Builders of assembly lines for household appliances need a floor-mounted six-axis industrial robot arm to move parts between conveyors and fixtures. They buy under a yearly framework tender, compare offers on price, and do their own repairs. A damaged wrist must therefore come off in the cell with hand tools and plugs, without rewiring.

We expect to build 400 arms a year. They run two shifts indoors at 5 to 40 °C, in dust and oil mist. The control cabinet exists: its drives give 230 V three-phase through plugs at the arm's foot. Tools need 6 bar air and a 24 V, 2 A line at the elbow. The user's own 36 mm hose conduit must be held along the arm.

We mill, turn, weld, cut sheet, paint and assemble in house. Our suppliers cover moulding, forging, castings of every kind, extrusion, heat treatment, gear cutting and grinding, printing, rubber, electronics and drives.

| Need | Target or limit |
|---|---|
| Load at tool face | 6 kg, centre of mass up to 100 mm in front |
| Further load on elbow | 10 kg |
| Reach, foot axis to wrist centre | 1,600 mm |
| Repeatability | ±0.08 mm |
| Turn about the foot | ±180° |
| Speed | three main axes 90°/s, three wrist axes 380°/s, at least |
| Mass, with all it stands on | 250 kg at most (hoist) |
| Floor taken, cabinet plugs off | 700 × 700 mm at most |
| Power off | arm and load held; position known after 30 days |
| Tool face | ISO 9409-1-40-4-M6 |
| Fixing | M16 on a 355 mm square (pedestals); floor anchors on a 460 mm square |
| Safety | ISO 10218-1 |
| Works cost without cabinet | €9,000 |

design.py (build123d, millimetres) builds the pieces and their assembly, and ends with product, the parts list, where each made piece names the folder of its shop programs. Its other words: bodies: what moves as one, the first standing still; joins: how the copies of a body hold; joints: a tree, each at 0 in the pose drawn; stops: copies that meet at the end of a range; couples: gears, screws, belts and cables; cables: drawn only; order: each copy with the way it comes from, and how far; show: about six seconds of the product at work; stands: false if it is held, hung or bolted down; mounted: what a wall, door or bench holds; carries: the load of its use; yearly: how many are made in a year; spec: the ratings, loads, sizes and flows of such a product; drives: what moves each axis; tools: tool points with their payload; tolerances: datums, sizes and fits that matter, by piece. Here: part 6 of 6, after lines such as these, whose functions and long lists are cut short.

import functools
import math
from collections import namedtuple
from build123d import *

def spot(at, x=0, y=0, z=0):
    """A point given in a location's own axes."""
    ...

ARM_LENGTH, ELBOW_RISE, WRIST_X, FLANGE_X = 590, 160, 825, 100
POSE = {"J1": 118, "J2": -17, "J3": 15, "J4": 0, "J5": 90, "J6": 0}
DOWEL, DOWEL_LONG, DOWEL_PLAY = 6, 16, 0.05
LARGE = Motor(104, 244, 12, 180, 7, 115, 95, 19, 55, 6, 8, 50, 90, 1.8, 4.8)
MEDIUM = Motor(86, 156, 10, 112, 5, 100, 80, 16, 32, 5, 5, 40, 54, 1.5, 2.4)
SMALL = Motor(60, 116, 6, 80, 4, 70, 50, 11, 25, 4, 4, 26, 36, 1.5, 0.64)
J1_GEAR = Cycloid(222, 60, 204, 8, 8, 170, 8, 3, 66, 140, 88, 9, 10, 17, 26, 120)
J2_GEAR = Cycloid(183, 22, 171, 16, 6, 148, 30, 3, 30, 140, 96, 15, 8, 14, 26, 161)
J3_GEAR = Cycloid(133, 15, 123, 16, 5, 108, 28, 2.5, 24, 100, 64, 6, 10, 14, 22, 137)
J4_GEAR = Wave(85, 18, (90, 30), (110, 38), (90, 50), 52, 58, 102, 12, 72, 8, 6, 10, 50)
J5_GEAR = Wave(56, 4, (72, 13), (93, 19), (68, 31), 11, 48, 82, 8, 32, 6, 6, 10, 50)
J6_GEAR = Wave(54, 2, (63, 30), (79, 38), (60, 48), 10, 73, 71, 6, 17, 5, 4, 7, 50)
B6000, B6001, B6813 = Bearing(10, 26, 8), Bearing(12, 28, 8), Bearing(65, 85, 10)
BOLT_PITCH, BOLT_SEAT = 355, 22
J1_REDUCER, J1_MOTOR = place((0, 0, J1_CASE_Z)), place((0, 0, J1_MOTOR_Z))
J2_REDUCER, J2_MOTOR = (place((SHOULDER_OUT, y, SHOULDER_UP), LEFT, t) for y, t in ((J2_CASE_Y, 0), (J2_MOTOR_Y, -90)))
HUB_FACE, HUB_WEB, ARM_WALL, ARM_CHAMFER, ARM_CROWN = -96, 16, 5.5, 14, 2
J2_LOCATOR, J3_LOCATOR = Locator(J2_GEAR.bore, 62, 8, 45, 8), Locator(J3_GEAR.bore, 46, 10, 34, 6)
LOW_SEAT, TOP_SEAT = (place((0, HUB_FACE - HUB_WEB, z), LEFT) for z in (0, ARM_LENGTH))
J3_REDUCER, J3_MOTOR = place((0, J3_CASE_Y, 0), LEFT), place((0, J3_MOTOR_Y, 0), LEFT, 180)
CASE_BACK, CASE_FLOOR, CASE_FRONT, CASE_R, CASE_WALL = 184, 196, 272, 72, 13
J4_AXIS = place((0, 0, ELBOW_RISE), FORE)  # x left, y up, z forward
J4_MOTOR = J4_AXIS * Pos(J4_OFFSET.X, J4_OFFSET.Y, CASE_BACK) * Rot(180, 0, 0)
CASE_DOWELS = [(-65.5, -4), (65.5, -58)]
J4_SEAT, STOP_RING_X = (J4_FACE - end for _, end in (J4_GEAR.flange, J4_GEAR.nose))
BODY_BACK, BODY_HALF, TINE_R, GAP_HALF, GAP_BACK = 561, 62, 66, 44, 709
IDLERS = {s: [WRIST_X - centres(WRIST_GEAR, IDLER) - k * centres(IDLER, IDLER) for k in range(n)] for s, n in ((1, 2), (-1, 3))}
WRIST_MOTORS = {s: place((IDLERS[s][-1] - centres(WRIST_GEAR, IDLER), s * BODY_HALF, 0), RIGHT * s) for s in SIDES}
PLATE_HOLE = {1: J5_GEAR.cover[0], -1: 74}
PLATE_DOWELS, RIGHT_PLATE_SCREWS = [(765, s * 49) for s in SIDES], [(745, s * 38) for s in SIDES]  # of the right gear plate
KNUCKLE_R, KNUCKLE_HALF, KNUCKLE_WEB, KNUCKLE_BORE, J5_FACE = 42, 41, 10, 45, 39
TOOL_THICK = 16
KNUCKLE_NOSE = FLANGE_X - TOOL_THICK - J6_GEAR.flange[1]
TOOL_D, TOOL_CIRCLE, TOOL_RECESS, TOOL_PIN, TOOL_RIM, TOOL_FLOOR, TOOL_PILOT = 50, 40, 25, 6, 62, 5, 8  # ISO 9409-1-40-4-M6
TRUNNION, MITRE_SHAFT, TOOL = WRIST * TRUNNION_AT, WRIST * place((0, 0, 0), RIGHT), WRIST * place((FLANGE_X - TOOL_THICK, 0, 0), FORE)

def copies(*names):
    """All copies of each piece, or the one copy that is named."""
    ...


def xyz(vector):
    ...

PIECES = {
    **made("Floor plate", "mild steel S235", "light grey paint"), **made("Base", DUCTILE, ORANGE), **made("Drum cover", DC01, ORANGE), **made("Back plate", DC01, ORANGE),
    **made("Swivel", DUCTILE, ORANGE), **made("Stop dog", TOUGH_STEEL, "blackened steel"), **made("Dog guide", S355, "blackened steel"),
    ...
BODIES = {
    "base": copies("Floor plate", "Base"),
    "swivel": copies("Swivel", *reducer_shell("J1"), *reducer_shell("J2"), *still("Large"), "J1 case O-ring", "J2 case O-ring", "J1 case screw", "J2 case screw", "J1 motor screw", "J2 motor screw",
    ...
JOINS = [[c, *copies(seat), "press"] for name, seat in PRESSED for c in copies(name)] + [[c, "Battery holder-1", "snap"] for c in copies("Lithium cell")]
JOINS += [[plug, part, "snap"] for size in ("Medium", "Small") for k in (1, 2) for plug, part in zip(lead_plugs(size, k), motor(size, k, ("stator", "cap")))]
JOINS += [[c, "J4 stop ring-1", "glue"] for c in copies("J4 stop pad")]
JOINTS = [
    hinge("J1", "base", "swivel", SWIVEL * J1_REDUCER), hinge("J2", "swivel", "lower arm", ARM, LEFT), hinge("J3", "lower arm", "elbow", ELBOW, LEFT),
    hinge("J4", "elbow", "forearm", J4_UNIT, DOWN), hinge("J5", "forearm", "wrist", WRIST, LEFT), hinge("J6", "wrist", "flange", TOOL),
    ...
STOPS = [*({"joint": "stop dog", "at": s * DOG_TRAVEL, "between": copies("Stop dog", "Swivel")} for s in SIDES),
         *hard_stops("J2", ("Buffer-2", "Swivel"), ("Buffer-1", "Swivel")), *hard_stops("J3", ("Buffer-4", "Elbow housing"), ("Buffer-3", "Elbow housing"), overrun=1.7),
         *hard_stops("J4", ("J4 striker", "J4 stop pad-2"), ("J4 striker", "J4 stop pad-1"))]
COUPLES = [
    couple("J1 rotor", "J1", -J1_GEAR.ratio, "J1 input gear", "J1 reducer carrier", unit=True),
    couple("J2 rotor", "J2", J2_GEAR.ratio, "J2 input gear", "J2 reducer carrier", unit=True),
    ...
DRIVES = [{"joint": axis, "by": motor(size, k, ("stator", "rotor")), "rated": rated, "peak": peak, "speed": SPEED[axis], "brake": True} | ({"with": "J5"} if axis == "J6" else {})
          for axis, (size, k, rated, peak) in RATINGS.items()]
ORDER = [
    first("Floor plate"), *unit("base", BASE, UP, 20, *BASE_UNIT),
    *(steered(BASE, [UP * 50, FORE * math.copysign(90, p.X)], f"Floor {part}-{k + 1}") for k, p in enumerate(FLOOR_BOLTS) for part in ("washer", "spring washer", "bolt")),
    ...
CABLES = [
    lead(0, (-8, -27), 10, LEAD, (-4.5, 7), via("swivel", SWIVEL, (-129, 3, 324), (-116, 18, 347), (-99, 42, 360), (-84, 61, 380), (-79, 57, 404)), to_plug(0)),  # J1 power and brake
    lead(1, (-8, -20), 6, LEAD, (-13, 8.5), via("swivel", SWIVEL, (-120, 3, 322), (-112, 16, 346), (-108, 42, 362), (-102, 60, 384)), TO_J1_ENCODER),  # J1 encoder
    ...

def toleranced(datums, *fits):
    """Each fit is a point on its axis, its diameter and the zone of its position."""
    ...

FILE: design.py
TOLERANCES = {
    "Swivel": toleranced([spot(J1_REDUCER, J1_GEAR.circle / 2), spot(J2_REDUCER, J2_GEAR.circle / 2)], *((spot(at, z=-4), LARGE.spigot, 0.05) for at in (J1_MOTOR, J2_MOTOR)),
                         (spot(J1_REDUCER, z=6), J1_GEAR.spigot, 0.06), (spot(J2_REDUCER, z=10), J2_GEAR.spigot, 0.06)),
    "Lower arm": toleranced([spot(LOW_SEAT, J2_GEAR.out_circle / 2 + 12, 0, HUB_WEB)], (spot(LOW_SEAT, z=HUB_WEB / 2), J2_LOCATOR.bore, 0.03), (spot(TOP_SEAT, z=HUB_WEB / 2), J3_LOCATOR.bore, 0.06)),
    "Elbow housing": toleranced([spot(J4_AXIS, 0, 65.5, CASE_FRONT)], *((spot(J4_AXIS, *p, CASE_FRONT - 5), DOWEL, 0.04) for p in CASE_DOWELS),
                                *((spot(at, z=-4), MEDIUM.spigot, 0.05) for at in (J3_MOTOR, J4_MOTOR)), (spot(J3_REDUCER, z=10), J3_GEAR.spigot, 0.06)),
    "J4 bearing housing": toleranced([(CASE_FRONT, 0, 65.5)], *(((CASE_FRONT + 5, *p), DOWEL + DOWEL_PLAY, 0.025) for p in CASE_DOWELS), ((J4_SEAT - 8, 0, 0), J4_GEAR.cover[0], 0.03)),
    "Wrist housing": toleranced([(WRIST_X, BODY_HALF, 55)], ((WRIST_X, GAP_HALF + 4, 0), J5_GEAR.nose[0], 0.03), ((WRIST_X, 5 - BODY_HALF, 0), B6813.outside, 0.03),
                                *(((x, 5 - BODY_HALF, z), DOWEL, 0.025) for x, z in PLATE_DOWELS)),
    "Left gear plate": toleranced([(WRIST_X - 60, 30, 0)], ((WRIST_X, 0, 4), PLATE_HOLE[1], 0.03), ((WRIST_MOTORS[1].position.X, 0, 4), SMALL.spigot, 0.03), *(((x, 0, 6), B6000.bore, 0.03) for x in IDLERS[1])),
    "Right gear plate": toleranced([(WRIST_X, 50, 0)], *(((*p, 4), DOWEL + DOWEL_PLAY, 0.025) for p in PLATE_DOWELS), ((WRIST_MOTORS[-1].position.X, 0, 4), SMALL.spigot, 0.03),
                                   *(((x, 0, 6), B6000.bore, 0.03) for x in IDLERS[-1])),
    "Wrist body": toleranced([(0, J5_FACE, 0)], ((0, J5_FACE + 1, 0), J5_GEAR.output, 0.03), ((0, 5 - KNUCKLE_HALF, 0), KNUCKLE_BORE, 0.03), ((KNUCKLE_NOSE - 4, 0, 0), J6_GEAR.cover[0], 0.05)),
    "Tool flange": toleranced([(0, TOOL_CIRCLE / 2, TOOL_THICK)], ((0, 0, TOOL_THICK - 4), TOOL_RECESS, 0.02), ((TOOL_CIRCLE / 2, 0, TOOL_THICK - 4), TOOL_PIN, 0.04)),
}
# The lower arm's J3 face lies in the plane of its J2 face, which keeps the two axes parallel.
TOLERANCES["Lower arm"]["datums"].append(xyz(spot(LOW_SEAT, J2_LOCATOR.bore / 2, 0, HUB_WEB / 2)))
TOLERANCES["Lower arm"]["features"].append({"at": xyz(spot(TOP_SEAT, J3_GEAR.out_circle / 2 + 12, 0, HUB_WEB)), "place": 0.02})
TOLERANCES["Tool flange"]["features"].append({"at": [0, 0, TOOL_THICK - 4], "d": TOOL_D, "size": "h8"})

product = {
    "name": "Six-axis industrial robot arm",
    "yearly": 400,
    "pieces": PIECES,
    "bodies": BODIES,
    "joins": JOINS,
    "joints": JOINTS,
    "stops": STOPS,
    "couples": COUPLES,
    "drives": DRIVES,
    "tools": [{"on": "Tool flange-1", "at": xyz(spot(TOOL, z=TOOL_THICK)), "payload_kg": 6}],
    "carries": [{"on": ["Elbow housing-1"], "newtons": 98}],  # 10 kg on the pad above the J4 gearbox
    "cables": CABLES,
    "order": ORDER,
    "show": [
        {"move": {"J1": -70, "J2": 45, "J3": -10, "J5": -35}, "seconds": 1.5},
        {"move": {"J2": 62, "J3": -20, "J5": -42, "J6": 180}, "seconds": 1},
        {"move": {"J1": -130, "J2": 25, "J3": -35, "J4": 90, "J5": -130, "J6": -180}, "seconds": 2},
        {"move": dict.fromkeys(POSE, 0), "seconds": 1.5},
    ],
    "tolerances": TOLERANCES,
    "stands": False,
    "mounted": copies("Floor plate"),
    "spec": {"grams": 163000 + 42000, "volts": 230, "mates": [["Tool flange-1", f"PCD {TOOL_CIRCLE}"], ["Base-1", f"holes {BOLT_PITCH}"]]},  # robot and floor plate
}
